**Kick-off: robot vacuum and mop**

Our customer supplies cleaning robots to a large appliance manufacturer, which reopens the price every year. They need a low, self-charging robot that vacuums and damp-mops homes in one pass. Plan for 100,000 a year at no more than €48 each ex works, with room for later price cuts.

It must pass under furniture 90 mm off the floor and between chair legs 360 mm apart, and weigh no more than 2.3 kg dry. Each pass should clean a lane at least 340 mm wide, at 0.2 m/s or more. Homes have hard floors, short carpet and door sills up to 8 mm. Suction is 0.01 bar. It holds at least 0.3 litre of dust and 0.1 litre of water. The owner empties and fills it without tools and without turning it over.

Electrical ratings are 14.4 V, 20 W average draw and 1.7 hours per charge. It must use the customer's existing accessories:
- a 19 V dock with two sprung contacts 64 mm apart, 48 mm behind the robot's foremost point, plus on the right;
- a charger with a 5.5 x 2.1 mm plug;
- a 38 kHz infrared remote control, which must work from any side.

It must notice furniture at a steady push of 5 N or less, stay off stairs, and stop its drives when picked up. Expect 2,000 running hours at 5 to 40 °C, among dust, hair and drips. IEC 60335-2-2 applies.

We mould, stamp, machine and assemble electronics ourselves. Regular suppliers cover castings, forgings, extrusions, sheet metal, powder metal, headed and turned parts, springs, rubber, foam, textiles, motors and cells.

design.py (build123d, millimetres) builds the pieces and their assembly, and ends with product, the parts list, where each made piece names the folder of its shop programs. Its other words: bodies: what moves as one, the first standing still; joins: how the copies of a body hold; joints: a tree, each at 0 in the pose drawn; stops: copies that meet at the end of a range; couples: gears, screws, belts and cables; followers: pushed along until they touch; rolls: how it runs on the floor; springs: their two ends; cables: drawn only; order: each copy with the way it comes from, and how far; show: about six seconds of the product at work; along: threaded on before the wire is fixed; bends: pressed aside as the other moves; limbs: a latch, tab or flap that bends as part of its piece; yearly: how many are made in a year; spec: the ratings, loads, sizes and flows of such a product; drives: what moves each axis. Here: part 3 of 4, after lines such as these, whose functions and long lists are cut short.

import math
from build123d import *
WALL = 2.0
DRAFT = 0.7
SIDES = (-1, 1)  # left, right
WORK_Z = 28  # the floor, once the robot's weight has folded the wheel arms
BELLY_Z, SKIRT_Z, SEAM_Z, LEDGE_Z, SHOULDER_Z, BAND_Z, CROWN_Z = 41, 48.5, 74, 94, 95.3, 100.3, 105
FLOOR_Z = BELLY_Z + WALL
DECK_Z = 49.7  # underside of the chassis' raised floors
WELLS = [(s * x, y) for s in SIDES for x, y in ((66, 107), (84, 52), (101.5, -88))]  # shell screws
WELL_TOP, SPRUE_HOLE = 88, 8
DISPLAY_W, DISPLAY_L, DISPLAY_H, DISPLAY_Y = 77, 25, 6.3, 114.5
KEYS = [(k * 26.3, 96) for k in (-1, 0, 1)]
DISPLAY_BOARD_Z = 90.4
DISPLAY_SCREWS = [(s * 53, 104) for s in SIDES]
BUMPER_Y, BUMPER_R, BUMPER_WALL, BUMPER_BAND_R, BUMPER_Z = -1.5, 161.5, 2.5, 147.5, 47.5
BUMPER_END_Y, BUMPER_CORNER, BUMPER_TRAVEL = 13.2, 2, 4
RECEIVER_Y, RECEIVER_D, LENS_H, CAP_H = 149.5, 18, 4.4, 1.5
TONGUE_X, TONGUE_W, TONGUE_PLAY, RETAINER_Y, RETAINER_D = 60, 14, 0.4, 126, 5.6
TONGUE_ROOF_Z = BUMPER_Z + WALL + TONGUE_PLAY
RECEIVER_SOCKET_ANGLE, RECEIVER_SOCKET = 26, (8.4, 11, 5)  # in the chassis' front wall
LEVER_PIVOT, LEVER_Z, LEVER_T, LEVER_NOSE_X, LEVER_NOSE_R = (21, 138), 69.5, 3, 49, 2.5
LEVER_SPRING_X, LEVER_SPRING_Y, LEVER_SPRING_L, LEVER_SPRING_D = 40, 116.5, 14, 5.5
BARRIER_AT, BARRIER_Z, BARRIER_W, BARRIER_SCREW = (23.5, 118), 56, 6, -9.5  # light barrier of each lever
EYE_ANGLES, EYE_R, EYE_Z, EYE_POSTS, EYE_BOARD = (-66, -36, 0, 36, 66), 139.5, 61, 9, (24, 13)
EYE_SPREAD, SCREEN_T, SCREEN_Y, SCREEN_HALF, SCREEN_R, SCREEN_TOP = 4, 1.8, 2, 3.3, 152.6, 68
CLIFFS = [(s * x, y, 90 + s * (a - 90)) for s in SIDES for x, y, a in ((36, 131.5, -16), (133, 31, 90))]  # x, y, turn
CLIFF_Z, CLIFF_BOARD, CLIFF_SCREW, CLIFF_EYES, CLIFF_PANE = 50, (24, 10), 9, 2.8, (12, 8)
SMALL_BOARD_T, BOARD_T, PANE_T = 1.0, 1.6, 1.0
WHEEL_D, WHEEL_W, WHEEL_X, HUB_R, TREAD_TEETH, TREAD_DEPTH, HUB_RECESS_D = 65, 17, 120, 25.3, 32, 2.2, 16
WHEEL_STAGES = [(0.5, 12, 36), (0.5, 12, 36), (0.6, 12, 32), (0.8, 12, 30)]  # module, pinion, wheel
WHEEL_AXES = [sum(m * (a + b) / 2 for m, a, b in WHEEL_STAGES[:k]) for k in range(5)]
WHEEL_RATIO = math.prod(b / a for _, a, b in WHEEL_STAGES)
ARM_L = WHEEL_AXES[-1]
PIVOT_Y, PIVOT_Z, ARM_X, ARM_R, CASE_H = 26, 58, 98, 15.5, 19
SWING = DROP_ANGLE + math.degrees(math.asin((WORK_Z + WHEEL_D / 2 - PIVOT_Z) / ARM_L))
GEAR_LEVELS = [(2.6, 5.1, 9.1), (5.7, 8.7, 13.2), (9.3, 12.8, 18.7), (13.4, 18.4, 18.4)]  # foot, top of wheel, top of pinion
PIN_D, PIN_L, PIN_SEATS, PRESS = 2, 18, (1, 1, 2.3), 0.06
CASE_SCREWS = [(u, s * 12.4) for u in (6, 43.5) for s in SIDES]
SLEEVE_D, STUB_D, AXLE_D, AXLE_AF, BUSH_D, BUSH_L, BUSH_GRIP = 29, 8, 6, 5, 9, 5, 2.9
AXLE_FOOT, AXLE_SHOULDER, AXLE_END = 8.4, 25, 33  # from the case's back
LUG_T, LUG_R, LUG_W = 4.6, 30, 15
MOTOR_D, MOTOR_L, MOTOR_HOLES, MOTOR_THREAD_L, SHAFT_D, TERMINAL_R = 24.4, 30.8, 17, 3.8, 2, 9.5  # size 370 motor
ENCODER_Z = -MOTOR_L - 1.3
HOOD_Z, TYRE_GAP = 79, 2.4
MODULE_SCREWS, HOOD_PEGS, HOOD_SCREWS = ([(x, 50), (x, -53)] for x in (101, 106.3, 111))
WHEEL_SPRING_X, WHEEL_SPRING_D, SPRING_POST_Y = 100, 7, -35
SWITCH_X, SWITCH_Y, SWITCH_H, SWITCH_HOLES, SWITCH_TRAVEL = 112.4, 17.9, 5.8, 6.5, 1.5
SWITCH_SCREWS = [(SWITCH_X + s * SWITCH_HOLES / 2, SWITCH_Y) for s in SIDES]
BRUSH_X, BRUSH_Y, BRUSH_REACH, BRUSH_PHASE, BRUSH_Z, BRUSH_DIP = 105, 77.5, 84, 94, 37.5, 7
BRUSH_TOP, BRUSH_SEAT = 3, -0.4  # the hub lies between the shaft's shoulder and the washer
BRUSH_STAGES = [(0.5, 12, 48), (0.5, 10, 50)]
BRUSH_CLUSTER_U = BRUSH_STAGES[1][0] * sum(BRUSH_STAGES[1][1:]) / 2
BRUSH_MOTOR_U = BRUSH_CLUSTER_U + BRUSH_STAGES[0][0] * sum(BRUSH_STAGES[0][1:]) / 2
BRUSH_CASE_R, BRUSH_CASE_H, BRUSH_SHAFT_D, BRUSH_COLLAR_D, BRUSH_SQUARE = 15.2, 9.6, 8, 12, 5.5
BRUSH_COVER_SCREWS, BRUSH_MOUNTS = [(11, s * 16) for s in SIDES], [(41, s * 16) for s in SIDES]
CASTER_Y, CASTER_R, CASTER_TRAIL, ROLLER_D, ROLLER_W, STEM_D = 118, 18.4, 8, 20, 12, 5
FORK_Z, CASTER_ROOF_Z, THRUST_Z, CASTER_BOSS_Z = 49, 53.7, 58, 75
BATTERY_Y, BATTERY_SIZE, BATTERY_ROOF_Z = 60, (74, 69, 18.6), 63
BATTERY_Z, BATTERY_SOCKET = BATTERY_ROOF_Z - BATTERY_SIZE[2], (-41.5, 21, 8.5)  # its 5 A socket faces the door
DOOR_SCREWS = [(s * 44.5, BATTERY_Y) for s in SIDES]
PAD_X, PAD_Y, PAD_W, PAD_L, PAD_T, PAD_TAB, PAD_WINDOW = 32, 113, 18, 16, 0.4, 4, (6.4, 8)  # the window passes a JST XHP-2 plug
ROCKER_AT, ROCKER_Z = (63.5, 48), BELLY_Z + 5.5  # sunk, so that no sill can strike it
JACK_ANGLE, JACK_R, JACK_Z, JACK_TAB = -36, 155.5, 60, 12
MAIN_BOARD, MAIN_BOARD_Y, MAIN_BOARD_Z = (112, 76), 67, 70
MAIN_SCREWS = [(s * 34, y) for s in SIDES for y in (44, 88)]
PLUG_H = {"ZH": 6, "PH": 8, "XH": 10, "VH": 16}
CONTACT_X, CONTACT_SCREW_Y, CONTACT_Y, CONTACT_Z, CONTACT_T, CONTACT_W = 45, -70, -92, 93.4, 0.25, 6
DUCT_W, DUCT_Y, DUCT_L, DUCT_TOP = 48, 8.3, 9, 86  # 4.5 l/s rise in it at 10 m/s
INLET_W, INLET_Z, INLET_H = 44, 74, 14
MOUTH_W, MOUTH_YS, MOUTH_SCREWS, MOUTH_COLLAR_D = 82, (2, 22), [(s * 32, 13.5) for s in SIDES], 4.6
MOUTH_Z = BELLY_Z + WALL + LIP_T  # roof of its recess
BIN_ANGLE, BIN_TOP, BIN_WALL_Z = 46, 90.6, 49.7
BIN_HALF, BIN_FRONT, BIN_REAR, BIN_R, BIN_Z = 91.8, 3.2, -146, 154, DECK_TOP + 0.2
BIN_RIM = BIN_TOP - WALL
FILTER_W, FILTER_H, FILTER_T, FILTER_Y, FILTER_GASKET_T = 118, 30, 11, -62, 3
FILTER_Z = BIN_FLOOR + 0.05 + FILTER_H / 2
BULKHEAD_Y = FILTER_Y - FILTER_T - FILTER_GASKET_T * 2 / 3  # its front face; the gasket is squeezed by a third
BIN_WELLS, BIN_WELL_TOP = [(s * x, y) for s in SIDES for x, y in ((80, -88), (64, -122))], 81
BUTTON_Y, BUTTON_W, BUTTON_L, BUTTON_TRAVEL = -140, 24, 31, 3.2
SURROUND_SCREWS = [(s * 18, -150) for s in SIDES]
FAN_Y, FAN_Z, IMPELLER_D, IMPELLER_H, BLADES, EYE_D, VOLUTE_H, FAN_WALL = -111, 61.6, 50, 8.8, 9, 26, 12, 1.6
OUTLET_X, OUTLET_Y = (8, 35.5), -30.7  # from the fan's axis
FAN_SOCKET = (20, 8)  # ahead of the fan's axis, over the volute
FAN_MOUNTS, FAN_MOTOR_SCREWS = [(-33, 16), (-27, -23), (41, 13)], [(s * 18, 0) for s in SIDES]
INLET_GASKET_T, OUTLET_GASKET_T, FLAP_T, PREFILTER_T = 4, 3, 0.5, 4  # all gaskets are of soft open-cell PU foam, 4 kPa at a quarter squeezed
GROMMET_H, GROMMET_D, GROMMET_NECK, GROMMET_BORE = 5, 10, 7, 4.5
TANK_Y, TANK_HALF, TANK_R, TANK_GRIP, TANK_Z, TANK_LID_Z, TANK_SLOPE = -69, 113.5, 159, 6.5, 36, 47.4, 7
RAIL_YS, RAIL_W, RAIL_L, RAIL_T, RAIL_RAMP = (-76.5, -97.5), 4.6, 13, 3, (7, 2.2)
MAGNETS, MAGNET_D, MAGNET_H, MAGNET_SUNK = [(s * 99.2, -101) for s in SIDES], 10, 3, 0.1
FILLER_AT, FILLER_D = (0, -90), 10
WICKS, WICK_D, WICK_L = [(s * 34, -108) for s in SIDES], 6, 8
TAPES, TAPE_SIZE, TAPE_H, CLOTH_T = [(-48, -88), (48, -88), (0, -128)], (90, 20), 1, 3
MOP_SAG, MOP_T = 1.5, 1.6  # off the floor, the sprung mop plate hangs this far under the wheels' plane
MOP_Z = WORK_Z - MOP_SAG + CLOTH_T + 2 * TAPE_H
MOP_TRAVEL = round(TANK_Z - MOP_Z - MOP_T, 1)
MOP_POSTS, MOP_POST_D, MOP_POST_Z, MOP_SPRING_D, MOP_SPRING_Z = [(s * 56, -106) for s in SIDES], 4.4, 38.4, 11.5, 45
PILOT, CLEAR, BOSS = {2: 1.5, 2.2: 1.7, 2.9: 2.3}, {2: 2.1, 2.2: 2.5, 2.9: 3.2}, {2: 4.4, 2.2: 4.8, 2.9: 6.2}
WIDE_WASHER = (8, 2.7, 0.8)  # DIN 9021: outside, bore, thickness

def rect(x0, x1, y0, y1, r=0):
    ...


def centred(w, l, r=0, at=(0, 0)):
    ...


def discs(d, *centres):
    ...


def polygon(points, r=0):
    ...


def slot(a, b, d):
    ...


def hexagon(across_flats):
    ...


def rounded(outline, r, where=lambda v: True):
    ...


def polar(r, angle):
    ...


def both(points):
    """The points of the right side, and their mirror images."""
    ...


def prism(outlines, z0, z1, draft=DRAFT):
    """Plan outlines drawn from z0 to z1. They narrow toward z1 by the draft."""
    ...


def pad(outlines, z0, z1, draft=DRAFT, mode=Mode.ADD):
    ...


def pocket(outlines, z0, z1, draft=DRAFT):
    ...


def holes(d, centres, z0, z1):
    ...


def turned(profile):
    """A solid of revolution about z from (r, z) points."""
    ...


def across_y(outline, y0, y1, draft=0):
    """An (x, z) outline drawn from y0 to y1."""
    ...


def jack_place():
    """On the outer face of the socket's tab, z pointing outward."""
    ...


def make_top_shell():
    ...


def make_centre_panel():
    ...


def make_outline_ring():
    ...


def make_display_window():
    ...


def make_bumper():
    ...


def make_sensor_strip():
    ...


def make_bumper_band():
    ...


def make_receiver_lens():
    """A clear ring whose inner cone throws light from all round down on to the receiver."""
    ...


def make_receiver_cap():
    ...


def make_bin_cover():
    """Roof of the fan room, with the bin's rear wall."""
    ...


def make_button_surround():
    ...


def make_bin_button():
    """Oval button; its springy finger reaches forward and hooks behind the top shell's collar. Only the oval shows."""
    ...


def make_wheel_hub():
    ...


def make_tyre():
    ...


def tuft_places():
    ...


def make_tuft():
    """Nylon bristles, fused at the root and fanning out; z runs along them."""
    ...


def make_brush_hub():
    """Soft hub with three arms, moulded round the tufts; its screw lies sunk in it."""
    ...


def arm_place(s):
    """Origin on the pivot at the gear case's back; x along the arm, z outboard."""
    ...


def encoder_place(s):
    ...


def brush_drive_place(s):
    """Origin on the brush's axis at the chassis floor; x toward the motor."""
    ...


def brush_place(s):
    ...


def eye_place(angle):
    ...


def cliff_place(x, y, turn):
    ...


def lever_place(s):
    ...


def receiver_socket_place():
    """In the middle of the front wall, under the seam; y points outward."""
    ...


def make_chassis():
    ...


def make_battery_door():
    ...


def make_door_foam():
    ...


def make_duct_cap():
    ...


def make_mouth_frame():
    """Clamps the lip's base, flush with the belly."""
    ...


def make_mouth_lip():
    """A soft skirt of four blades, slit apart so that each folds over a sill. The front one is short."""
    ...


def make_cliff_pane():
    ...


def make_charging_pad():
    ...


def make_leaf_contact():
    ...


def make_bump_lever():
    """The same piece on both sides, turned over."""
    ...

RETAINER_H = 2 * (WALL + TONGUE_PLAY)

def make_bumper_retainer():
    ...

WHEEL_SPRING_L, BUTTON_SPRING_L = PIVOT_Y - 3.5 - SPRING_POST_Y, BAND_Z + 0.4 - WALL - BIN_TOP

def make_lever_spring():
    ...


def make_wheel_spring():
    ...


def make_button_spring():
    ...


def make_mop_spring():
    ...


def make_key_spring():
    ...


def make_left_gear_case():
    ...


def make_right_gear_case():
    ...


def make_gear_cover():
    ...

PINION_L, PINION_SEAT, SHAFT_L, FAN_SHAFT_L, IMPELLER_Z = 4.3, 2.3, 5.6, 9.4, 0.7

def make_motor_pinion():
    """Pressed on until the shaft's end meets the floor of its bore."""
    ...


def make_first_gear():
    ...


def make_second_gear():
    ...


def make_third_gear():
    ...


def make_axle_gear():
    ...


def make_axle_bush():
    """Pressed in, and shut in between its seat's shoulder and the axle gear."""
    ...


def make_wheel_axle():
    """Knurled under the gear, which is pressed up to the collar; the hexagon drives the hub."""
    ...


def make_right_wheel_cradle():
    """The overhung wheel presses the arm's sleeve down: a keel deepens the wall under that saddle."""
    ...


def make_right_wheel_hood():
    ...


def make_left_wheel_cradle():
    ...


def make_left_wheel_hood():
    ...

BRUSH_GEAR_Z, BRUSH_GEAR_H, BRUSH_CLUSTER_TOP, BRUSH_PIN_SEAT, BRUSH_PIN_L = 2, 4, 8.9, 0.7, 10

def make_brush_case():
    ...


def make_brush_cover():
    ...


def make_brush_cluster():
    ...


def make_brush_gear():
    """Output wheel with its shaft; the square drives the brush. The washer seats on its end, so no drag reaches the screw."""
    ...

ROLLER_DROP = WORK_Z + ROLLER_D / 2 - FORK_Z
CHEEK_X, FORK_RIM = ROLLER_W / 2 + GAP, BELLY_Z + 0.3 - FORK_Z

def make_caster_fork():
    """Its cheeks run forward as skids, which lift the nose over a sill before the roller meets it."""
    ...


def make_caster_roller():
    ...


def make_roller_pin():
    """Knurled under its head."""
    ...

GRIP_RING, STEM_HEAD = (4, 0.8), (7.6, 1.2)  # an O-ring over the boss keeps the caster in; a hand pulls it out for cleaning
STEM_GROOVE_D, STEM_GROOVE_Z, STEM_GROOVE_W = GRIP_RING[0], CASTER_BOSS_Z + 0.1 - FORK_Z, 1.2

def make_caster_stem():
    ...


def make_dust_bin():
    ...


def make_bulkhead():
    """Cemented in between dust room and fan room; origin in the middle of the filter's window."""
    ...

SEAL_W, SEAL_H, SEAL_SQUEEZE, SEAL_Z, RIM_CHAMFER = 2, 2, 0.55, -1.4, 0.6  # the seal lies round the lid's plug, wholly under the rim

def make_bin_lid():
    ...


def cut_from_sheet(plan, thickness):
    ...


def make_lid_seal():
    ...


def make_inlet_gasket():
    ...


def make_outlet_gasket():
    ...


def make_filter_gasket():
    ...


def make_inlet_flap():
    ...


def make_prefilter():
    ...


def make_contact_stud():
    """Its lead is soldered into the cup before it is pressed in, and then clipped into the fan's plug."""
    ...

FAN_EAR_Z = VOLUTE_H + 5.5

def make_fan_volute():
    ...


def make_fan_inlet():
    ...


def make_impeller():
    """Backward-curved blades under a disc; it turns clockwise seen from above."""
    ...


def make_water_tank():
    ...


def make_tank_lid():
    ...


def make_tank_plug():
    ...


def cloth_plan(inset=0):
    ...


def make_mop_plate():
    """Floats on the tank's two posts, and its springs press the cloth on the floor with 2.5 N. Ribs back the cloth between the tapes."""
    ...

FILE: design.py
def make_mop_cloth():
    return cut_from_sheet(cloth_plan(), CLOTH_T)


def make_wick():
    return cut_from_sheet(discs(WICK_D), WICK_L)


# ---------------------------------------------------------------- bare boards: outline, holes as (x, y, d), thickness
def board_plan(name):
    w, l = EYE_BOARD
    return {"main": (centred(*MAIN_BOARD, 3), [(x, y - MAIN_BOARD_Y, 2.7) for x, y in MAIN_SCREWS], BOARD_T),
            "display": (polygon(both([(58, 86)])[::-1] + [(-58, 116), (-42, 128.5), (42, 128.5), (58, 116)]), [(x, y, 2.7) for x, y in DISPLAY_SCREWS], BOARD_T),
            "proximity": (centred(w, l, 1) - slot((0, SCREEN_Y + 0.2), (0, l), SCREEN_T + 0.6), [(EYE_POSTS, 0, 2.4), (-EYE_POSTS, 0, 2.2)], SMALL_BOARD_T),
            "cliff": (centred(*CLIFF_BOARD, 1), [(CLIFF_SCREW, 0, 2.4)], SMALL_BOARD_T),
            "encoder": (rounded(discs(24) + rect(-7.5, 7.5, 0, 22), 1, lambda v: v.Y > 5), [(0, 0, 7)], SMALL_BOARD_T)}[name]


def bare_board(name, more=()):
    outline, drills, thickness = board_plan(name)
    with BuildPart() as board:
        pad(outline, 0, thickness, 0)
        pocket([discs(d, (x, y)) for x, y, d in [*drills, *more]], 0, thickness, 0)
    return board.part


def make_main_board():
    return bare_board("main")


def make_display_board():
    return bare_board("display")


def make_proximity_board():
    return bare_board("proximity")


def make_cliff_board():
    return bare_board("cliff")


def make_encoder_board():
    return bare_board("encoder", [(s * TERMINAL_R, 0, 1.6) for s in SIDES])


# ---------------------------------------------------------------- bought parts
def screw(d, length, tapping=True):
    """Pan head with a cross recess: a tapping screw, or ISO 7045."""
    head_d, head_h = {2: (3.8, 1.66), 2.2: (4.2, 1.83), 2.9: (5.5, 2.41), 2.5: (5, 2.1), 3: (5.6, 2.4)}[d]
    point, tip = (0.8 * d, 0.1 * d) if tapping else (0.12 * d, 0.38 * d)
    with BuildPart() as part:
        add(turned([(0, -length), (tip, -length), (d / 2, point - length), (d / 2, 0), (head_d / 2, 0), (head_d / 2, 0.55 * head_h), (0.33 * head_d, head_h), (0, head_h)]))
        pocket(centred(0.5 * head_d, 0.6) + centred(0.6, 0.5 * head_d), head_h, 0.4 * head_h, 0)
    return part.part


def ring(outer, bore, height):
    return cut_from_sheet(discs(outer) - discs(bore), height)


def pin(d, length):
    with BuildPart() as part:
        pad(discs(d), 0, length, 0)
        chamfer(part.edges().filter_by(GeomType.CIRCLE), 0.2)
    return part.part


def motor_can(d, length, thread, tail):
    """Face at z = 0, shaft toward +z; two tapped holes 17 apart."""
    with BuildPart() as can:
        pad(discs(d), -length, 0, 0)
        fillet(can.edges().filter_by(GeomType.CIRCLE), 0.8)
        pad(discs(6.4), -length - 1, 1.7, 0)
        pad(discs(1.5, *((s * TERMINAL_R, 0) for s in SIDES)), -length, -length - 3, 0)
        holes(thread, [(0, s * MOTOR_HOLES / 2) for s in SIDES], 0, -MOTOR_THREAD_L)
        pocket(discs(d - 9), -4, 3 - length, 0)
        holes(SHAFT_D + 0.06, [(0, 0)], 2, -length - (1 if tail else 0))
    return can.part


def motor_rotor(d, length, front, tail):
    with BuildPart() as rotor:
        pad(discs(SHAFT_D), front, -length - tail, 0)
        chamfer(rotor.edges().group_by(Axis.Z)[-1], 0.2)
        pad(discs(d - 9.6), -4.1, 3.1 - length, 0)
    return rotor.part


def fan_motor_case():
    """Face at z = 0, shaft toward +z; two ears, and a keyed two-pin socket on its driver."""
    ear = VOLUTE_H - FAN_EAR_Z
    with BuildPart() as case:
        pad(discs(28), -12, 0, 0)
        pad(slot(*FAN_MOTOR_SCREWS, 6), ear, ear - 0.8, 0)
        pad(discs(6.4), 0, 1.5, 0)
        pad(rect(-3, 3, -13, -FAN_SOCKET[0]), -FAN_SOCKET[1] - 2.2, -FAN_SOCKET[1] + 2.2, 0)
        holes(CLEAR[2.2], FAN_MOTOR_SCREWS, 0, -12)
        pocket(discs(19), -4, -9, 0)
        holes(SHAFT_D + 0.06, [(0, 0)], 2, -11)
    return case.part


def battery():
    """Four 18650 cells and their protection board in a sleeve, with a three-pin socket."""
    (width, length, height), (x, y, z) = BATTERY_SIZE, BATTERY_SOCKET
    with BuildPart() as pack:
        cells = [discs(height, (k * (width - height) / 3, height / 2)) for k in (-1.5, -0.5, 0.5, 1.5)]
        add(across_y(centred(width - height, height - 4, at=(0, height / 2)) + cells, -length / 2, length / 2))
        pad(rect(x - 4.8, 5 - width / 2, y - 3, y + 3), z, z + 7, 0)
    return pack.part


def pleated_filter():
    """Card frame round pleated paper, with a ribbon to pull it out by; z is the way of the air."""
    pleats = 28
    inner = FILTER_W - 5
    zigzag = [(-inner / 2 - 1 + k * (inner + 2) / (2 * pleats), 1 if k % 2 else FILTER_T - 2.5) for k in range(2 * pleats + 1)]
    with BuildPart() as part:
        pad(centred(FILTER_W, FILTER_H) - centred(inner, FILTER_H - 5), 0, FILTER_T, 0)
        add(across_y(polygon(zigzag + [(x, z + 1.5) for x, z in reversed(zigzag)]), 1 - FILTER_H / 2, FILTER_H / 2 - 1))
        pad(rect(-10, 10, FILTER_H / 2, FILTER_H / 2 + 0.4), FILTER_T - 4, -15, 0)
    return part.part


def switch_body():
    """Lying on its side, plunger toward +y; origin between the screw holes."""
    with BuildPart() as body:
        pad(rect(-6.4, 6.4, -1.7, 4.8), 0, SWITCH_H, 0)
        pad([centred(0.9, 3.5, at=(x, -3.4)) for x in (-5, 0, 5)], 2.7, 3.1, 0)
        holes(CLEAR[2], [(s * SWITCH_HOLES / 2, 0) for s in SIDES], 0, SWITCH_H)
        pocket(rect(-1.05, 1.05, 1.3, 4.8), 1.4, 4.4, 0)
    return body.part


def switch_plunger():
    return prism(rect(-1, 1, 1.6, PIVOT_Y - LUG_T / 2 + 0.1 - SWITCH_Y), 1.45, 4.35, 0)[0]


def light_barrier():
    with BuildPart() as part:
        pad(rect(-BARRIER_W / 2, BARRIER_W / 2, BARRIER_SCREW - 3, 7.5, 1), 0, 2.5, 0)
        pad([rect(-BARRIER_W / 2, BARRIER_W / 2, s * 1.55, s * 6) for s in SIDES], 2.5, 10.8, 0)
        holes(CLEAR[2.2], [(0, BARRIER_SCREW)], 0, 2.5)
    return part.part


def rocker_switch():
    with BuildPart() as part:
        pad(centred(21, 15), 0, 2, 0)
        pad(centred(19, 12.7), -11, 0, 0)
        add(across_y(polygon([(-8.3, 2), (8.3, 2), (8.3, 5.1), (0, 3.1), (-8.3, 3.1)]), -5, 5))
        add(across_y(polygon([(-10.1, -2.05), (10.1, -2.05), (9.4, -7), (-9.4, -7)]), -2, 2))
        pad([centred(0.8, 4.8, at=(s * 3.5, 0)) for s in SIDES], -11, -17.1, 0)
    return part.part


def dc_socket():
    return turned([(0, -13), (3.25, -13), (3.25, -8), (4, -8), (4, 0), (5, 0), (5, 2), (2.85, 2), (2.85, -7), (1.05, -7), (1.05, 0), (0, 0)])


def o_ring(bore, cord):
    with BuildPart() as part:
        Torus((bore + cord) / 2, cord / 2)
    return part.part


def receiver_socket():
    """Three-pin socket with its plug in it; two flanges take the wall between them, and hot melt keeps it in its notch."""
    width, length, height = RECEIVER_SOCKET
    with BuildPart() as part:
        pad(rect(-width / 2, width / 2, 1.9 - length, 1.9), 0, height, 0)
        pad([rect(-width / 2 - 1.2, width / 2 + 1.2, *ys) for ys in ((1.1, 1.9), (-1.1, -1.9))], 0, height, 0)
    return part.part


def grommet():
    outer, neck, bore, lip = GROMMET_D / 2, GROMMET_NECK / 2, GROMMET_BORE / 2, (GROMMET_H - FAN_WALL) / 2
    return turned([(bore, -lip), (outer, -lip), (outer, 0), (neck, 0), (neck, FAN_WALL), (outer, FAN_WALL), (outer, FAN_WALL + lip), (bore, FAN_WALL + lip)])


# ---------------------------------------------------------------- assembly
DOWN = Rot(X=180)


def at(points, z, turn=Pos()):
    return [Pos(x, y, z) * turn for x, y in points]


def bin_wall(y, z, way, x=0):
    """On a drafted wall of the bin that lies at y at the rim; z of the place points forward (1) or back (-1)."""
    lean = math.copysign(DRAFT, y - FILTER_Y)
    return Pos(x, y, BIN_RIM) * Rot(X=-lean) * Pos(Z=z - BIN_RIM) * Rot(X=-90 * way)


ARMS, BRUSH_DRIVES = [arm_place(s) for s in SIDES], [brush_drive_place(s) for s in SIDES]
BRUSH_MOTORS = [d * Pos(BRUSH_MOTOR_U, 0, BRUSH_CASE_H + WALL) * DOWN for d in BRUSH_DRIVES]
BUMPER, CASTER, FAN = Pos(0, BUMPER_Y), Pos(0, CASTER_Y, FORK_Z), Pos(0, FAN_Y, FAN_Z)
RECEIVER = Pos(0, RECEIVER_Y, BAND_Z + 0.2)
ROLLER = CASTER * Pos(0, -CASTER_TRAIL, ROLLER_DROP) * Rot(Y=90)
FAN_MOTOR = FAN * Pos(Z=VOLUTE_H) * DOWN
INLET_FLAP = bin_wall(BIN_FRONT - WALL, INLET_Z, -1)
SWITCHES = at(both([(SWITCH_X, SWITCH_Y)]), HOOD_Z)

if __name__ == "__main__":
    slim, medium, long, strong, stronger = screw(2, 10), screw(2.2, 6.5), screw(2.2, 9.5), screw(2.9, 9.5), screw(2.9, 13)
    m3, m3_long, m2_5 = screw(3, 5, False), screw(3, 8, False), screw(2.5, 5, False)
    pinion, bush, gear_pin, magnet, washer = make_motor_pinion(), make_axle_bush(), pin(PIN_D, PIN_L), pin(MAGNET_D, MAGNET_H), ring(*WIDE_WASHER)
    small_washer, tape = ring(6, 2.7, 0.5), cut_from_sheet(centred(*TAPE_SIZE), TAPE_H)

    def copies_of(piece, places):
        return [place * piece for place in places]

    def on_arms(piece, *places):
        return [arm * place * piece for arm in ARMS for place in places]

    def on_brush_drives(piece, *places):
        return [drive * place * piece for drive in BRUSH_DRIVES for place in places]

    assembly = Compound(children=[
        make_chassis(),  # Chassis-1

        make_top_shell(),  # Top shell-1
        *copies_of(strong, at(WELLS, WELL_TOP - WALL, DOWN)),  # Shell screw
        make_centre_panel(),  # Centre panel-1
        make_outline_ring(),  # Outline ring-1
        make_display_window(),  # Display window-1
        Pos(Z=DISPLAY_BOARD_Z) * make_display_board(),  # Display board-1
        Pos(0, DISPLAY_Y, DISPLAY_BOARD_Z + BOARD_T) * cut_from_sheet(centred(DISPLAY_W, DISPLAY_L, 0.5), DISPLAY_H),  # Display-1
        *copies_of(make_key_spring(), at(KEYS, DISPLAY_BOARD_Z + BOARD_T)),  # Key spring
        *copies_of(medium, at(DISPLAY_SCREWS, DISPLAY_BOARD_Z, DOWN)),  # Display screw
        *copies_of(make_leaf_contact(), at(both([(CONTACT_X, CONTACT_SCREW_Y)]), CONTACT_Z)),  # Leaf contact
        *copies_of(medium, at(both([(CONTACT_X, CONTACT_SCREW_Y)]), CONTACT_Z - CONTACT_T, DOWN)),  # Contact screw

        BUMPER * make_bumper(),  # Bumper-1
        BUMPER * make_sensor_strip(),  # Sensor strip-1
        BUMPER * make_bumper_band(),  # Bumper band-1
        RECEIVER * make_receiver_lens(),  # Receiver lens-1
        RECEIVER * Pos(Z=LENS_H - 0.4) * make_receiver_cap(),  # Receiver cap-1
        RECEIVER * Pos(Z=-2.4) * cut_from_sheet(centred(5, 6.4, 0.5), 3),  # Infrared receiver-1
        receiver_socket_place() * receiver_socket(),  # Receiver socket-1
        *copies_of(make_bumper_retainer(), at(both([(TONGUE_X, RETAINER_Y)]), TONGUE_ROOF_Z - RETAINER_H)),  # Bumper retainer
        *copies_of(long, at(both([(TONGUE_X, RETAINER_Y)]), TONGUE_ROOF_Z - RETAINER_H, DOWN)),  # Retainer screw
        *copies_of(make_bump_lever(), [lever_place(s) for s in SIDES]),  # Bump lever
        *copies_of(small_washer, at(both([LEVER_PIVOT]), LEVER_Z + 3.2)),  # Lever washer
        *copies_of(medium, at(both([LEVER_PIVOT]), LEVER_Z + 3.7)),  # Lever screw
        *copies_of(make_lever_spring(), at(both([(LEVER_SPRING_X, LEVER_SPRING_Y)]), LEVER_Z, Rot(X=-90))),  # Lever spring
        *copies_of(light_barrier(), at(both([BARRIER_AT]), BARRIER_Z)),  # Light barrier
        *copies_of(long, at(both([(BARRIER_AT[0], BARRIER_AT[1] + BARRIER_SCREW)]), BARRIER_Z + 2.5)),  # Barrier screw

        Pos(0, MAIN_BOARD_Y, MAIN_BOARD_Z) * make_main_board(),  # Main board-1
        *copies_of(medium, at(MAIN_SCREWS, MAIN_BOARD_Z + BOARD_T)),  # Board screw
        *copies_of(make_proximity_board(), [eye_place(a) for a in EYE_ANGLES]),  # Proximity board
        *copies_of(medium, [eye_place(a) * Pos(EYE_POSTS, 0, SMALL_BOARD_T) for a in EYE_ANGLES]),  # Proximity screw
        *copies_of(make_cliff_board(), [cliff_place(*c) for c in CLIFFS]),  # Cliff board
        *copies_of(medium, [cliff_place(*c) * Pos(CLIFF_SCREW, 0, SMALL_BOARD_T) for c in CLIFFS]),  # Cliff screw
        *copies_of(make_cliff_pane(), [Pos(Z=BELLY_Z - CLIFF_Z) * cliff_place(*c) for c in CLIFFS]),  # Cliff pane
        Pos(0, BATTERY_Y, BATTERY_Z) * battery(),  # Battery-1
        Pos(0, BATTERY_Y, BELLY_Z) * make_battery_door(),  # Battery door-1
        Pos(0, BATTERY_Y, FLOOR_Z) * make_door_foam(),  # Door foam-1
        *copies_of(medium, at(DOOR_SCREWS, BELLY_Z, DOWN)),  # Door screw
        *copies_of(make_charging_pad(), at(both([(PAD_X, PAD_Y)]), BELLY_Z)),  # Charging pad
        Pos(*ROCKER_AT, ROCKER_Z) * DOWN * rocker_switch(),  # Main switch-1
        jack_place() * dc_socket(),  # Charging socket-1
        jack_place() * Pos(Z=-WALL - 4) * Rot(Z=30) * cut_from_sheet(hexagon(13) - discs(8), 4),  # Socket nut-1
        Pos(Z=DUCT_TOP) * make_duct_cap(),  # Duct cap-1
        Pos(Z=MOUTH_Z) * make_mouth_frame(),  # Mouth frame-1
        Pos(Z=MOUTH_Z) * make_mouth_lip(),  # Mouth lip-1
        *copies_of(long, at(MOUTH_SCREWS, BELLY_Z, DOWN)),  # Mouth screw

        make_left_wheel_cradle(),  # Left wheel cradle-1
        make_right_wheel_cradle(),  # Right wheel cradle-1
        make_left_wheel_hood(),  # Left wheel hood-1
        make_right_wheel_hood(),  # Right wheel hood-1
        *copies_of(medium, at(both(HOOD_SCREWS), PIVOT_Z + WALL)),  # Hood screw
        *copies_of(stronger, at(both(MODULE_SCREWS), PIVOT_Z + WALL)),  # Module screw
        *copies_of(make_wheel_spring(), at(both([(WHEEL_SPRING_X, SPRING_POST_Y)]), PIVOT_Z + LUG_R, Rot(X=-90))),  # Wheel spring
        *copies_of(switch_body(), SWITCHES),  # Drop switch
        *copies_of(switch_plunger(), SWITCHES),  # Drop switch plunger
        *copies_of(slim, at(both(SWITCH_SCREWS), HOOD_Z + SWITCH_H)),  # Switch screw
        ARMS[0] * make_left_gear_case(),  # Left gear case-1
        ARMS[1] * make_right_gear_case(),  # Right gear case-1
        *on_arms(make_gear_cover(), Pos()),  # Gear cover
        *on_arms(long, *at(CASE_SCREWS, CASE_H + WALL)),  # Case screw
        *on_arms(motor_can(MOTOR_D, MOTOR_L, 3, True), Pos()),  # Wheel motor
        *on_arms(motor_rotor(MOTOR_D, MOTOR_L, SHAFT_L, 7.2), Pos()),  # Wheel motor rotor
        *on_arms(m3, *at([(0, s * MOTOR_HOLES / 2) for s in SIDES], WALL)),  # Wheel motor screw
        *copies_of(make_encoder_board(), [encoder_place(s) for s in SIDES]),  # Encoder board
        *on_arms(ring(14, SHAFT_D + 0.04, 2.5), Pos(Z=ENCODER_Z - 5.5)),  # Encoder magnet
        *on_arms(pinion, Pos(Z=PINION_SEAT)),  # Motor pinion
        *on_arms(gear_pin, *(Pos(u, 0, seat) for u, seat in zip(WHEEL_AXES[1:4], PIN_SEATS))),  # Gear pin
        *on_arms(make_first_gear(), Pos(WHEEL_AXES[1], 0, GEAR_LEVELS[0][0])),  # First gear
        *on_arms(make_second_gear(), Pos(WHEEL_AXES[2], 0, GEAR_LEVELS[1][0])),  # Second gear
        *on_arms(make_third_gear(), Pos(WHEEL_AXES[3], 0, GEAR_LEVELS[2][0])),  # Third gear
        *on_arms(make_axle_gear(), Pos(ARM_L, 0, GEAR_LEVELS[3][0])),  # Axle gear
        *on_arms(bush, Pos(ARM_L, 0, GEAR_LEVELS[3][0] - 0.2 - BUSH_L), Pos(ARM_L, 0, GEAR_LEVELS[3][1] + 0.2)),  # Axle bush
        *on_arms(make_wheel_axle(), Pos(ARM_L, 0)),  # Wheel axle
        *on_arms(make_wheel_hub(), Pos(ARM_L, 0, WHEEL_X - ARM_X)),  # Wheel hub
        *on_arms(make_tyre(), Pos(ARM_L, 0, WHEEL_X - ARM_X)),  # Tyre
        *on_arms(ring(7, 3.2, 0.5), Pos(ARM_L, 0, AXLE_END + WALL)),  # Wheel washer
        *on_arms(m3_long, Pos(ARM_L, 0, AXLE_END + WALL + 0.5)),  # Wheel screw

        *on_brush_drives(make_brush_case(), Pos()),  # Brush case
        *on_brush_drives(make_brush_cover(), Pos()),  # Brush cover
        *on_brush_drives(medium, *at(BRUSH_COVER_SCREWS, BRUSH_CASE_H + WALL)),  # Brush cover screw
        *on_brush_drives(medium, *at(BRUSH_MOUNTS, BRUSH_CASE_H + WALL)),  # Brush drive screw
        *copies_of(motor_can(32, 19.5, 2.5, False), BRUSH_MOTORS),  # Brush motor
        *copies_of(motor_rotor(32, 19.5, SHAFT_L, -0.5), BRUSH_MOTORS),  # Brush motor rotor
        *copies_of(m2_5, [m * Pos(0, s * MOTOR_HOLES / 2, WALL) for m in BRUSH_MOTORS for s in SIDES]),  # Brush motor screw
        *copies_of(pinion, [m * Pos(Z=PINION_SEAT) for m in BRUSH_MOTORS]),  # Motor pinion
        *on_brush_drives(pin(PIN_D, BRUSH_PIN_L), Pos(BRUSH_CLUSTER_U, 0, BRUSH_PIN_SEAT)),  # Cluster pin
        *on_brush_drives(make_brush_cluster(), Pos(BRUSH_CLUSTER_U, 0, BRUSH_CLUSTER_TOP) * DOWN),  # Brush cluster
        *on_brush_drives(make_brush_gear(), Pos()),  # Brush gear
        *copies_of(make_brush_hub(), [brush_place(s) for s in SIDES]),  # Brush hub
        *copies_of(make_tuft(), [brush_place(s) * t for s in SIDES for t in tuft_places()]),  # Tuft
        *copies_of(washer, at(both([(BRUSH_X, BRUSH_Y)]), BRUSH_Z + BRUSH_SEAT, DOWN)),  # Brush washer
        *copies_of(medium, at(both([(BRUSH_X, BRUSH_Y)]), BRUSH_Z + BRUSH_SEAT - WIDE_WASHER[2], DOWN)),  # Brush screw

        CASTER * make_caster_fork(),  # Caster fork-1
        CASTER * make_caster_stem(),  # Caster stem-1
        CASTER * Pos(Z=STEM_GROOVE_Z + GRIP_RING[1] / 2) * o_ring(*GRIP_RING),  # Caster ring-1
        ROLLER * make_caster_roller(),  # Caster roller-1
        ROLLER * Pos(Z=CHEEK_X + 2.05) * make_roller_pin(),  # Roller pin-1

        make_dust_bin(),  # Dust bin-1
        make_bin_cover(),  # Bin cover-1
        *copies_of(strong, at(BIN_WELLS, BIN_WELL_TOP - WALL, DOWN)),  # Bin screw
        make_button_surround(),  # Button surround-1
        *copies_of(medium, at(SURROUND_SCREWS, BIN_RIM, DOWN)),  # Surround screw
        Pos(0, BUTTON_Y) * make_bin_button(),  # Bin button-1
        Pos(0, BUTTON_Y, BIN_TOP) * make_button_spring(),  # Button spring-1
        *copies_of(make_contact_stud(), at(both([(CONTACT_X, CONTACT_Y)]), BIN_TOP)),  # Contact stud
        Pos(Z=BIN_RIM) * make_bin_lid(),  # Bin lid-1
        Pos(Z=BIN_RIM + SEAL_Z - SEAL_H) * make_lid_seal(),  # Lid seal-1
        bin_wall(BIN_FRONT, INLET_Z, 1) * make_inlet_gasket(),  # Inlet gasket-1
        INLET_FLAP * make_inlet_flap(),  # Inlet flap-1
        bin_wall(BIN_REAR + WALL, FAN_Z + (VOLUTE_H - FAN_WALL) / 2, 1, sum(OUTLET_X) / 2) * make_outlet_gasket(),  # Outlet gasket-1
        Pos(0, FILTER_Y + PREFILTER_T, FILTER_Z) * Rot(X=90) * make_prefilter(),  # Prefilter-1
        Pos(0, FILTER_Y, FILTER_Z) * Rot(X=90) * pleated_filter(),  # Fine filter-1
        Pos(0, BULKHEAD_Y + FILTER_GASKET_T, FILTER_Z) * Rot(X=90) * make_filter_gasket(),  # Filter gasket-1
        Pos(0, BULKHEAD_Y, FILTER_Z) * Rot(X=90) * make_bulkhead(),  # Bulkhead-1
        FAN * make_fan_volute(),  # Fan volute-1
        FAN * make_fan_inlet(),  # Fan inlet-1
        FAN * Pos(Z=IMPELLER_Z) * make_impeller(),  # Impeller-1
        FAN_MOTOR * fan_motor_case(),  # Fan motor-1
        FAN_MOTOR * motor_rotor(28, 12, FAN_SHAFT_L, -1.5),  # Fan motor rotor-1
        *copies_of(medium, [FAN * p for p in at(FAN_MOTOR_SCREWS, FAN_EAR_Z + 0.8)]),  # Fan motor screw
        *copies_of(grommet(), [FAN * p for p in at(FAN_MOUNTS, 0)]),  # Grommet
        *copies_of(washer, [FAN * p for p in at(FAN_MOUNTS, (GROMMET_H + FAN_WALL) / 2)]),  # Fan washer
        *copies_of(medium, [FAN * p for p in at(FAN_MOUNTS, (GROMMET_H + FAN_WALL) / 2 + WIDE_WASHER[2])]),  # Fan screw

        make_water_tank(),  # Water tank-1
        make_tank_lid(),  # Tank lid-1
        Pos(*FILLER_AT, TANK_LID_Z + WALL - 1.6) * make_tank_plug(),  # Tank plug-1
        *copies_of(make_wick(), at(WICKS, WORK_Z + CLOTH_T - 0.5)),  # Wick
        *copies_of(magnet, at(MAGNETS, DECK_Z + MAGNET_SUNK) + at(MAGNETS, TANK_LID_Z + WALL - MAGNET_SUNK - MAGNET_H)),  # Magnet
        Pos(Z=MOP_Z) * make_mop_plate(),  # Mop plate-1
        *copies_of(make_mop_spring(), at(MOP_POSTS, MOP_Z + MOP_T)),  # Mop spring
        *copies_of(small_washer, at(MOP_POSTS, MOP_POST_Z, DOWN)),  # Mop washer
        *copies_of(medium, at(MOP_POSTS, MOP_POST_Z - 0.5, DOWN)),  # Mop screw
        *copies_of(tape, at(TAPES, MOP_Z - TAPE_H)),  # Hook tape
        *copies_of(tape, at(TAPES, MOP_Z - 2 * TAPE_H)),  # Loop tape
        Pos(Z=WORK_Z - MOP_SAG) * make_mop_cloth(),  # Mop cloth-1
    ])


# ---------------------------------------------------------------- product
X, Y, Z = (1, 0, 0), (0, 1, 0), (0, 0, 1)
BELOW, BEHIND = (0, 0, -1), (0, -1, 0)
GLOSS, MATT, NATURAL = "#141416 plastic", "#222326 plastic", "#ece9df plastic"


def point(place, x=0, y=0, z=0):
    return [round(v, 3) for v in (place * Pos(x, y, z)).position]


def named(piece, count, first=1):
    return [f"{piece}-{first + k}" for k in range(count)]


def put(copies, way=Z, travel=80, **more):
    return {"put": [copies] if isinstance(copies, str) else copies, "from": way, "travel": travel, **more}


def group(name, first, *steps):
    return {"group": name, "steps": [{"put": [first] if isinstance(first, str) else first}, *steps]}


def hinge(name, base, at, axis, **more):
    return {"name": name, "type": "hinge", "on": base, "moves": name, "at": at, "axis": axis, **more}


def slide(name, base, at, axis, travel, **more):
    return {"name": name, "type": "slide", "on": base, "moves": name, "at": at, "axis": axis, "range": [0, travel], **more}


def mesh(follows, drive, ratio, follower, driver):
    return {"follows": follows, "drive": drive, "ratio": ratio, "between": [follower, driver]}


MADE = {
    ("ABS", GLOSS): ["Top shell", "Centre panel", "Bin cover"],
    ("ABS", MATT): ["Chassis", "Bumper", "Receiver cap", "Button surround", "Battery door", "Duct cap", "Mouth frame", "Left wheel cradle", "Right wheel cradle", "Left wheel hood",
                    "Right wheel hood", "Left gear case", "Right gear case", "Gear cover", "Wheel hub", "Fan volute", "Fan inlet"],
    ("ABS", "#f2f4f7 plastic"): ["Outline ring"],
    ("ABS", "#55585e plastic"): ["Dust bin", "Bin lid", "Bulkhead"],
    ("ABS", "#cfe0ea plastic"): ["Water tank", "Tank lid", "Mop plate"],
    ("PC", "#2e1832 plastic"): ["Display window"],
    ("PC", "#1a1210 plastic"): ["Sensor strip", "Cliff pane"],
    ("PC", "clear"): ["Receiver lens"],
    ("acetal (POM)", NATURAL): ["First gear", "Third gear", "Brush cluster", "Brush gear", "Bump lever"],
    ("acetal (POM)", MATT): ["Bumper retainer", "Caster fork", "Bin button"],
    ("PA6", NATURAL): ["Motor pinion", "Second gear", "Axle gear", "Caster roller"],
    ("PA6-GF30", NATURAL): ["Impeller"],
    ("PA6 V0", MATT): ["Brush case", "Brush cover"],
    ("TPU", "#26272a rubber"): ["Tyre", "Brush hub", "Mouth lip"],
    ("rubber EPDM", "#26282c rubber"): ["Bumper band", "Inlet flap"],
    ("silicone", "#b9bcc0 rubber"): ["Tank plug"],
    ("foam", "#303030 rubber"): ["Lid seal", "Inlet gasket", "Filter gasket", "Outlet gasket", "Prefilter", "Door foam"],
    ("felt", "white"): ["Wick"],
    ("fabric", "#dbe8f0"): ["Mop cloth"],
    ("sintered bronze", "bronze"): ["Axle bush"],
    ("cold-heading steel C10C", "zinc steel"): ["Wheel axle", "Caster stem", "Roller pin"],
    ("brass C260", "nickel"): ["Charging pad", "Contact stud"],
    ("phosphor bronze", "nickel"): ["Leaf contact"],
    ("stainless steel 304", "stainless steel"): ["Lever spring", "Button spring", "Mop spring"],
    ("spring steel", "nickel"): ["Key spring"],
    ("spring steel", "steel"): ["Wheel spring"],
    ("FR4", "green plastic"): ["Main board", "Display board", "Proximity board", "Cliff board", "Encoder board"],
}
STANDARD = {
    "TAPPING 2x10": ["Switch screw"],
    "TAPPING 2.2x6.5": ["Display screw", "Lever screw", "Contact screw", "Board screw", "Proximity screw", "Cliff screw", "Door screw", "Hood screw", "Brush cover screw",
                        "Brush drive screw", "Brush screw", "Surround screw", "Fan motor screw", "Fan screw", "Mop screw"],
    "TAPPING 2.2x9.5": ["Retainer screw", "Mouth screw", "Case screw", "Barrier screw"],
    "TAPPING 2.9x9.5": ["Shell screw", "Bin screw"],
    "TAPPING 2.9x13": ["Module screw"],
    "ISO7045 M3x5": ["Wheel motor screw"], "ISO7045 M3x8": ["Wheel screw"], "ISO7045 M2.5x5": ["Brush motor screw"], "ISO7089 M2.5": ["Lever washer", "Mop washer"], "DIN137 M3": ["Wheel washer"],
    "ISO2338 2x18": ["Gear pin"], "ISO2338 2x10": ["Cluster pin"], "ORING 4x0.8": ["Caster ring"], "MAGNET 10x3": ["Magnet"],
    "SWITCH rocker": ["Main switch"], "JACK 5.5x2.1": ["Charging socket"], "ISO4035 M8x1": ["Socket nut"],
}
WHEEL_MOTOR, BRUSH_MOTOR = "DC motor RF-370 12 V 2 W 4800 rpm with knurled shaft and tail shaft", "DC motor RF-500 12 V 1 W 3000 rpm with knurled shaft"
FAN_DRIVE, MICROSWITCH, TAPE = "brushless DC fan motor 14.4 V 12 W 15000 rpm with driver and knurled shaft", "long-stroke microswitch 12.8 x 5.8 x 6.5, 30 V 1 A", "hook-and-loop tape 20 mm"


def unit(name, material, finish, grams, **more):
    return {"bought": name, "material": material, "finish": finish, "grams": grams, **more}


def face_threads(d, pitch):
    return [{"male": False, "d": d, "pitch": pitch, "from": [0, s * MOTOR_HOLES / 2, 0], "to": [0, s * MOTOR_HOLES / 2, -MOTOR_THREAD_L]} for s in SIDES]


pieces = {name: {"folder": name.lower().replace(" ", "_"), "material": material, "finish": finish} for (material, finish), names in MADE.items() for name in names}
pieces |= {name: {"bought": size} for size, names in STANDARD.items() for name in names}
pieces |= {
    "Wheel motor": unit(WHEEL_MOTOR, "steel", "zinc steel", 33, threads=face_threads(3, 0.5)),
    "Wheel motor rotor": unit(WHEEL_MOTOR, "steel", "steel", 18),
    "Brush motor": unit(BRUSH_MOTOR, "steel", "zinc steel", 29, threads=face_threads(2.5, 0.45)),
    "Brush motor rotor": unit(BRUSH_MOTOR, "steel", "steel", 16),
    "Fan motor": unit(FAN_DRIVE, "steel", "zinc steel", 22),
    "Fan motor rotor": unit(FAN_DRIVE, "steel", "steel", 10),
    "Drop switch": unit(MICROSWITCH, "PBT", "black plastic", 0.7),
    "Drop switch plunger": unit(MICROSWITCH, "acetal (POM)", "red plastic", 0.05),
    "Battery": unit("lithium-ion battery pack 4S1P 14.4 V 3000 mAh with protection board and thermistor", "steel", "#2f6fc4 plastic", 195),
    "Display": unit("four-digit LED display 77 x 25, 3.3 V", "PC", "#6a2a78 plastic", 10),
    "Infrared receiver": unit("infrared receiver module 38 kHz 3.3 V", "PC", "black plastic", 0.3),
    "Receiver socket": unit("three-pin panel socket with plug, 2 mm pitch", "PA6", "white plastic", 0.6),
    "Light barrier": unit("slotted photo-interrupter module 3.3 V with lead", "PC", "black plastic", 1),
    "Encoder magnet": unit("multipole ferrite ring magnet 14 x 2 x 2.5", "ferrite", "#3a3a3c plastic", 1.5),
    "Fine filter": unit("pleated HEPA filter 118 x 30 x 11 with pull tab", "card", "white", 8),
    "Grommet": unit("rubber grommet 10 x 5", "rubber", "black rubber", 0.3),
    **dict.fromkeys(("Brush washer", "Fan washer"), unit("wide washer DIN 9021 2.7 x 8 x 0.8", "steel", "zinc steel", 0.3)),
    "Tuft": unit("nylon bristle tuft 63 mm", "PA6", "#141414 plastic", 0.5, flexible=True),
    "Hook tape": unit(TAPE, "fabric", "white", 1),
    "Loop tape": unit(TAPE, "fabric", "white", 1),
}
pieces["Charging pad"]["set"] = True
pieces["Leaf contact"]["flexible"] = True
pieces["Wheel axle"]["threads"] = [{"male": False, "d": 3, "pitch": 0.5, "from": [0, 0, AXLE_END], "to": [0, 0, AXLE_END - 7]}]

bodies = {
    "frame": ["Chassis-1"],
    "bumper": ["Bumper-1", "Sensor strip-1", "Bumper band-1", "Receiver lens-1", "Receiver cap-1", "Infrared receiver-1"],
    "caster": ["Caster fork-1", "Caster stem-1", "Caster ring-1", "Roller pin-1"],
    "caster roller": ["Caster roller-1"],
    "bin": ["Dust bin-1", "Bin cover-1", "Button surround-1", "Button spring-1", "Inlet gasket-1", "Inlet flap-1", "Outlet gasket-1", "Prefilter-1", "Fine filter-1", "Filter gasket-1",
            "Bulkhead-1", "Fan volute-1", "Fan inlet-1", "Fan motor-1", *named("Bin screw", 4), *named("Surround screw", 2), *named("Contact stud", 2), *named("Fan motor screw", 2),
            *named("Grommet", 3), *named("Fan washer", 3), *named("Fan screw", 3)],
    "bin button": ["Bin button-1"],
    "bin lid": ["Bin lid-1", "Lid seal-1"],
    "fan": ["Fan motor rotor-1", "Impeller-1"],
    "tank": ["Water tank-1", "Tank lid-1", "Tank plug-1", *named("Wick", 2), *named("Magnet", 2, 3), *named("Mop spring", 2), *named("Mop washer", 2), *named("Mop screw", 2)],
    "mop plate": ["Mop plate-1", "Mop cloth-1", *named("Hook tape", 3), *named("Loop tape", 3)],
}
BIN_TRAVEL = 170
joints = [
    slide("bumper", "frame", [0, RETAINER_Y, BUMPER_Z + 1], BEHIND, BUMPER_TRAVEL),  # on two round pins in slots it also yaws by 2 degrees when hit on one side
    hinge("caster", "frame", point(CASTER, z=17), Z),
    hinge("caster roller", "caster", point(ROLLER), X),
    slide("bin button", "bin", [0, BUTTON_Y, BIN_RIM], BELOW, BUTTON_TRAVEL),
    slide("bin", "frame", [0, FILTER_Y, BIN_Z], BEHIND, BIN_TRAVEL, comes_out=True, after={"bin button": BUTTON_TRAVEL}, holds_by=["Bin button-1", "Top shell-1"]),
    slide("bin lid", "bin", [0, FILTER_Y / 2, BIN_RIM], Z, 20, comes_out=True, after={"bin button": BUTTON_TRAVEL, "bin": BIN_TRAVEL}, holds_by=["Lid seal-1", "Dust bin-1"]),  # under it both filters lift out too
    hinge("fan", "bin", point(FAN_MOTOR), BELOW),
    slide("tank", "frame", [0, RAIL_YS[0], TANK_LID_Z + 1], BEHIND, 95, comes_out=True, holds_by=["Magnet-1", "Magnet-3"]),  # both pairs of magnets hold it, on four rails
    slide("mop plate", "tank", [0, MOP_POSTS[0][1], MOP_POST_Z], Z, MOP_TRAVEL),  # it also tilts to follow the floor
]
joins = [
    *[[c, "Top shell-1", "glue"] for c in ("Centre panel-1", "Outline ring-1", "Display window-1")],  # by double-sided tape
    *[[c, "Display board-1", "solder"] for c in ("Display-1", *named("Key spring", 3))],
    *[[c, "Bumper-1", "glue"] for c in ("Sensor strip-1", "Bumper band-1", "Receiver lens-1")],
    *[[c, "Receiver lens-1", "glue"] for c in ("Receiver cap-1", "Infrared receiver-1")],
    *[[c, "Chassis-1", "glue"] for c in ("Duct cap-1", "Receiver socket-1", *named("Cliff pane", 4), *named("Magnet", 2))],
    *[[c, "Chassis-1", "stake"] for c in named("Charging pad", 2)],  # their tabs are folded over
    ["Main switch-1", "Chassis-1", "snap"],
    ["Caster stem-1", "Caster fork-1", "press"], ["Roller pin-1", "Caster fork-1", "press"], ["Caster ring-1", "Caster stem-1", "snap"],
    *[[c, "Dust bin-1", "glue"] for c in ("Inlet gasket-1", "Outlet gasket-1", "Bulkhead-1")],
    ["Inlet flap-1", "Dust bin-1", "glue"],  # along its top edge only
    ["Filter gasket-1", "Bulkhead-1", "glue"], ["Lid seal-1", "Bin lid-1", "glue"], ["Door foam-1", "Battery door-1", "glue"],
    *[[c, "Bin cover-1", "press"] for c in named("Contact stud", 2)],
    ["Fan inlet-1", "Fan volute-1", "weld"], ["Impeller-1", "Fan motor rotor-1", "press"],
    ["Tank lid-1", "Water tank-1", "weld"],
    ["Tank plug-1", "Tank lid-1", "press"],  # pulled out by hand for filling
    *[[c, "Mop plate-1", "glue"] for c in named("Hook tape", 3)],
    *[[c, "Mop cloth-1", "sew"] for c in named("Loop tape", 3)],  # the cloth peels off between the two tapes
    *[[c, "Water tank-1", "press"] for c in named("Wick", 2)],
    *[[c, "Tank lid-1", "glue"] for c in named("Magnet", 2, 3)],
]
couples, followers, stops, drives, modules = [], [], [], [], []
springs = [{"copy": "Button spring-1", "from": ["bin", [0, BUTTON_Y, BIN_TOP]], "to": ["bin button", [0, BUTTON_Y, BIN_TOP + BUTTON_SPRING_L]]}]
springs += [{"copy": c, "from": ["tank", [*post, MOP_SPRING_Z]], "to": ["mop plate", [*post, MOP_Z + MOP_T]]} for c, post in zip(named("Mop spring", 2), MOP_POSTS)]
stops += [{"joint": "mop plate", "at": end, "between": ["Mop plate-1", other]} for end, other in ((0, "Mop washer-1"), (MOP_TRAVEL, "Water tank-1"))]
drives.append({"joint": "fan", "by": ["Fan motor-1", "Fan motor rotor-1"], "rated": 0.0045, "peak": 0.009, "speed": 15000 * 6})

for i, (s, side) in enumerate(zip(SIDES, ("left", "right"))):
    one = lambda piece: f"{piece}-{i + 1}"
    some = lambda piece, count: named(piece, count, i * count + 1)
    case, cradle, hood = (f"{side.title()} {piece}-1" for piece in ("gear case", "wheel cradle", "wheel hood"))
    arm, out, inboard, forward = f"{side} suspension", (s, 0, 0), (-s, 0, 0), (-1, 0, 0)
    bushes, brush_pinion = some("Axle bush", 2), f"Motor pinion-{i + 3}"

    # Wheel module: motor, three cluster gears and the axle, all on the swinging arm
    train = [f"{side} {name}" for name in ("wheel motor", "first gear", "second gear", "third gear", "wheel")]
    gears = [one(name) for name in ("Motor pinion", "First gear", "Second gear", "Third gear", "Axle gear")]
    bodies[arm] = [case, one("Gear cover"), one("Wheel motor"), one("Encoder board"), *bushes, *some("Case screw", 4), *some("Wheel motor screw", 2), *some("Gear pin", 3)]
    bodies |= {name: [gear] for name, gear in zip(train, gears)}
    bodies[train[0]] += [one("Wheel motor rotor"), one("Encoder magnet")]
    bodies[train[4]] += [one("Wheel axle"), one("Wheel hub"), one("Tyre"), one("Wheel washer"), one("Wheel screw")]
    bodies[f"{side} drop switch"] = [one("Drop switch plunger")]
    joints.append(hinge(arm, "frame", point(ARMS[i], z=10), forward, range=[0, round(SWING, 2)]))
    joints += [hinge(name, arm, point(ARMS[i], u, 0, z), forward) for name, u, z in zip(train, WHEEL_AXES, (0, 6, 9, 14, 16))]
    joints.append(slide(f"{side} drop switch", "frame", point(SWITCHES[i], 0, 4, 2.9), Y, SWITCH_TRAVEL))
    followers.append({"joint": f"{side} drop switch", "between": [one("Drop switch plunger"), case], "toward": 1})
    couples += [mesh(train[k], train[k + 1], -b / a, gears[k], gears[k + 1]) for k, (_, a, b) in reversed(list(enumerate(WHEEL_STAGES)))]
    stops += [{"joint": arm, "at": end, "between": [case, hood]} for end in (0, round(SWING, 2))]
    springs.append({"copy": one("Wheel spring"), "from": ["frame", [s * WHEEL_SPRING_X, SPRING_POST_Y, PIVOT_Z + LUG_R]], "to": [arm, [s * WHEEL_SPRING_X, SPRING_POST_Y + WHEEL_SPRING_L, PIVOT_Z + LUG_R]]})
    drives.append({"joint": train[4], "by": [one("Wheel motor"), one("Wheel motor rotor")], "rated": 0.15, "peak": 0.5, "speed": 4800 * 6 / WHEEL_RATIO})
    joins += [[bushes[0], case, "press"], [gears[0], one("Wheel motor rotor"), "press"], [one("Encoder magnet"), one("Wheel motor rotor"), "glue"]]
    joins += [[bushes[1], one("Gear cover"), "press"], [gears[4], one("Wheel axle"), "press"], [one("Tyre"), one("Wheel hub"), "overmould"],
              [one("Encoder board"), one("Wheel motor"), "solder"], [one("Wheel screw"), one("Wheel axle"), "glue"]]  # the last is thread lock
    modules += [
        group(f"{side} axle", one("Wheel axle"), put(gears[4], inboard, 20)),
        group(f"{side} gear cover", one("Gear cover"), put(bushes[1], inboard, 20)),
        group(f"{side} wheel", one("Wheel hub"), put(one("Tyre"), out, 30)),
        group(f"{side} gearbox", case, put([bushes[0], *some("Gear pin", 3)], out, 30), put([one("Wheel motor"), one("Wheel motor rotor")], inboard, 30), put(some("Wheel motor screw", 2), out, 30),
              *[put(gear, out, 30) for gear in gears[:4]], put(f"@{side} axle", out, 30), put(f"@{side} gear cover", out, 30), put(some("Case screw", 4), out, 30),
              put(f"@{side} wheel", out, 30), put(one("Wheel washer"), out, 30), put(one("Wheel screw"), out, 30), put(one("Encoder board"), inboard, 20), put(one("Encoder magnet"), inboard, 20)),
        group(f"{side} wheel module", cradle, put(f"@{side} gearbox"), put(hood), put(some("Hood screw", 2)), put([one("Drop switch"), one("Drop switch plunger")], Z, 20),
              put(some("Switch screw", 2), Z, 20), put(one("Wheel spring"), Z, 20)),
    ]

    # Side brush: motor, cluster gear and output gear; it sweeps inwards. The tips of its bristles bend as they flick past a dropped wheel.
    brush, spin = f"{side} brush", (0, 0, s)
    train, gears = [f"{brush} motor", f"{brush} cluster", brush], [brush_pinion, one("Brush cluster"), one("Brush gear")]
    bodies |= {name: [gear] for name, gear in zip(train, gears)}
    bodies[train[0]].append(one("Brush motor rotor"))
    bodies[brush] += [one("Brush hub"), one("Brush washer"), one("Brush screw"), *some("Tuft", 3)]
    joints += [hinge(train[0], "frame", point(BRUSH_MOTORS[i]), spin), hinge(train[1], "frame", point(BRUSH_DRIVES[i], BRUSH_CLUSTER_U, 0, 5), spin),
               hinge(brush, "frame", point(BRUSH_DRIVES[i]), spin)]
    couples += [mesh(train[k], train[k + 1], -b / a, gears[k], gears[k + 1]) for k, (_, a, b) in reversed(list(enumerate(BRUSH_STAGES)))]
    drives.append({"joint": brush, "by": [one("Brush motor"), one("Brush motor rotor")], "rated": 0.03, "peak": 0.1, "speed": 150 * 6})
    joins += [[brush_pinion, one("Brush motor rotor"), "press"], *[[one("Brush hub"), c, "overmould"] for c in some("Tuft", 3)]]
    modules += [
        group(f"{brush} motor", one("Brush cover"), put([one("Brush motor"), one("Brush motor rotor")], Z, 20), put(some("Brush motor screw", 2), BELOW, 20), put(brush_pinion, BELOW, 20)),
        group(f"{brush} drive", one("Brush case"), put(one("Cluster pin"), Z, 20), put(gears[2], Z, 30), put(gears[1], Z, 20), put(f"@{brush} motor", Z, 30), put(some("Brush cover screw", 2), Z, 40)),
        group(brush, some("Tuft", 3), put(one("Brush hub"), Z, 20)),
    ]

    # Bump lever
    lever = f"{side} bump lever"
    bodies[lever] = [one("Bump lever")]
    joints.append(hinge(lever, "frame", point(lever_place(s)), (0, 0, -s), range=[0, 10]))
    followers.append({"joint": lever, "between": [one("Bump lever"), "Bumper-1"], "toward": -1})
    springs.append({"copy": one("Lever spring"), "from": ["frame", [s * LEVER_SPRING_X, LEVER_SPRING_Y, LEVER_Z]], "to": [lever, [s * LEVER_SPRING_X, LEVER_SPRING_Y + LEVER_SPRING_L, LEVER_Z]]})

jack_out = (*polar(1, JACK_ANGLE), 0)
order = [
    *modules,
    group("caster", "Caster fork-1", put("Caster stem-1", BELOW, 40), put("Caster roller-1", BELOW, 30), put("Roller pin-1", X, 30), put("Caster ring-1", Z, 10)),
    group("socket", "Charging socket-1", put("Socket nut-1", [-v for v in jack_out], 20)),
    group("display", "Display board-1", put(["Display-1", *named("Key spring", 3)], Z, 20)),
    group("top", "Top shell-1", *[put(c, Z, 20) for c in ("Outline ring-1", "Centre panel-1", "Display window-1")], put("@display", BELOW), put(named("Display screw", 2), BELOW),
          put(named("Leaf contact", 2), BELOW), put(named("Contact screw", 2), BELOW)),
    group("receiver", "Receiver lens-1", put("Infrared receiver-1", BELOW, 10), put("Receiver cap-1", Z, 10)),
    group("bumper", "Bumper-1", put(["Sensor strip-1", "Bumper band-1"], Y, 130), put("@receiver", Z, 20)),
    group("fan", "Fan volute-1", put(["Fan motor-1", "Fan motor rotor-1"], Z, 30), put(named("Fan motor screw", 2), Z, 20), put("Impeller-1", BELOW, 20), put("Fan inlet-1", BELOW, 10),
          put(named("Grommet", 3), Z, 20)),
    group("bin cover", "Bin cover-1", put(named("Contact stud", 2), Z, 20), put("Button spring-1", Z, 20), put("Bin button-1", Z, 20), put("Button surround-1", Z, 20), put(named("Surround screw", 2), BELOW, 60)),
    group("bin lid", "Bin lid-1", put("Lid seal-1", BELOW, 10)),
    group("bulkhead", "Bulkhead-1", put("Filter gasket-1", Y, 10)),
    group("door", "Battery door-1", put("Door foam-1", Z, 10)),
    group("bin", "Dust bin-1", put("Inlet gasket-1", Y, 10), {"put": ["Inlet flap-1"], "path": [[0, -5, 0], [0, 0, 40]]}, {"put": ["Outlet gasket-1"], "path": [[0, 3, 0], [0, 0, 40]]},
          put("@bulkhead", Z, 50), put("@fan", Z, 50), put(named("Fan washer", 3), Z, 50), put(named("Fan screw", 3), Z, 50), put("@bin cover", Z, 60), put(named("Bin screw", 4), BELOW, 60),
          put("Prefilter-1", Z, 50), put("Fine filter-1", Z, 50), put("@bin lid", Z, 20)),
    group("tank lid", "Tank lid-1", put(["Tank plug-1", *named("Magnet", 2, 3)], Z, 10)),
    group("cloth", "Mop cloth-1", put([*named("Loop tape", 3), *named("Hook tape", 3)], Z, 10)),
    group("tank", "Water tank-1", put(named("Wick", 2), Z, 30), put("@tank lid", Z, 10), put(named("Mop spring", 2), BELOW, 20), put("Mop plate-1", BELOW, 20),
          put(named("Mop washer", 2), BELOW, 20), put(named("Mop screw", 2), BELOW, 20), put("@cloth", BELOW, 10)),
    {"put": ["Chassis-1"]},
    put([*named("Charging pad", 2), *named("Cliff pane", 4), *named("Magnet", 2), "Main switch-1"], BELOW, 30),
    put("Duct cap-1"), put("@socket"), put("Receiver socket-1"),
    put("Mouth lip-1", BELOW, 20), put("Mouth frame-1", BELOW, 20), put(named("Mouth screw", 2), BELOW, 30),
    put("@caster", BELOW, 50),
    put(named("Cliff board", 4)), put(named("Cliff screw", 4)),
    put(named("Light barrier", 2)), put(named("Barrier screw", 2)),
    put(named("Bump lever", 2)), put(named("Lever washer", 2)), put(named("Lever screw", 2)), put(named("Lever spring", 2)),
    put(named("Proximity board", 5)), put(named("Proximity screw", 5)),
    put("@left brush drive"), put("@right brush drive"), put(named("Brush drive screw", 4)),
    put("@left wheel module", Z, 110), put("@right wheel module", Z, 110), put(named("Module screw", 4)),
    put("Main board-1"), put(named("Board screw", 4)),
    put("@bin", BEHIND, BIN_TRAVEL), put("@top"), put(named("Shell screw", 6), BELOW),
    put("@bumper", Y, 170), put(named("Bumper retainer", 2), BELOW, 30), put(named("Retainer screw", 2), BELOW, 30),
    put("Battery-1", BELOW, 40), put("@door", BELOW, 20), put(named("Door screw", 2), BELOW, 20),
    put("@left brush", BELOW, 20), put("@right brush", BELOW, 20), put(named("Brush washer", 2), BELOW, 20), put(named("Brush screw", 2), BELOW, 20),
    put("@tank", BEHIND, 95),
]

RED, BLACK, WHITE, YELLOW, BLUE = "#c0281e rubber", "black rubber", "#e8e8e4 rubber", "#e0b820 rubber", "#2858b8 rubber"
THREE = (RED, WHITE, BLACK)
BOARD_TOP = MAIN_BOARD_Z + BOARD_T
OVER_BOARD, OVER_BIN = BOARD_TOP + PLUG_H["PH"] + 7, BIN_TOP + 4.5
ON_EDGE = Vector(0, 0, 1.5)  # a lead stands so halfway through its twist to a plug that faces the other way


def station(place, way, body="frame", row=None):
    """A point on a lead's way. row is the step from core to core; at a plug, from pin 1 to pin 2."""
    return body, Vector(*place), Vector(way).normalized(), row
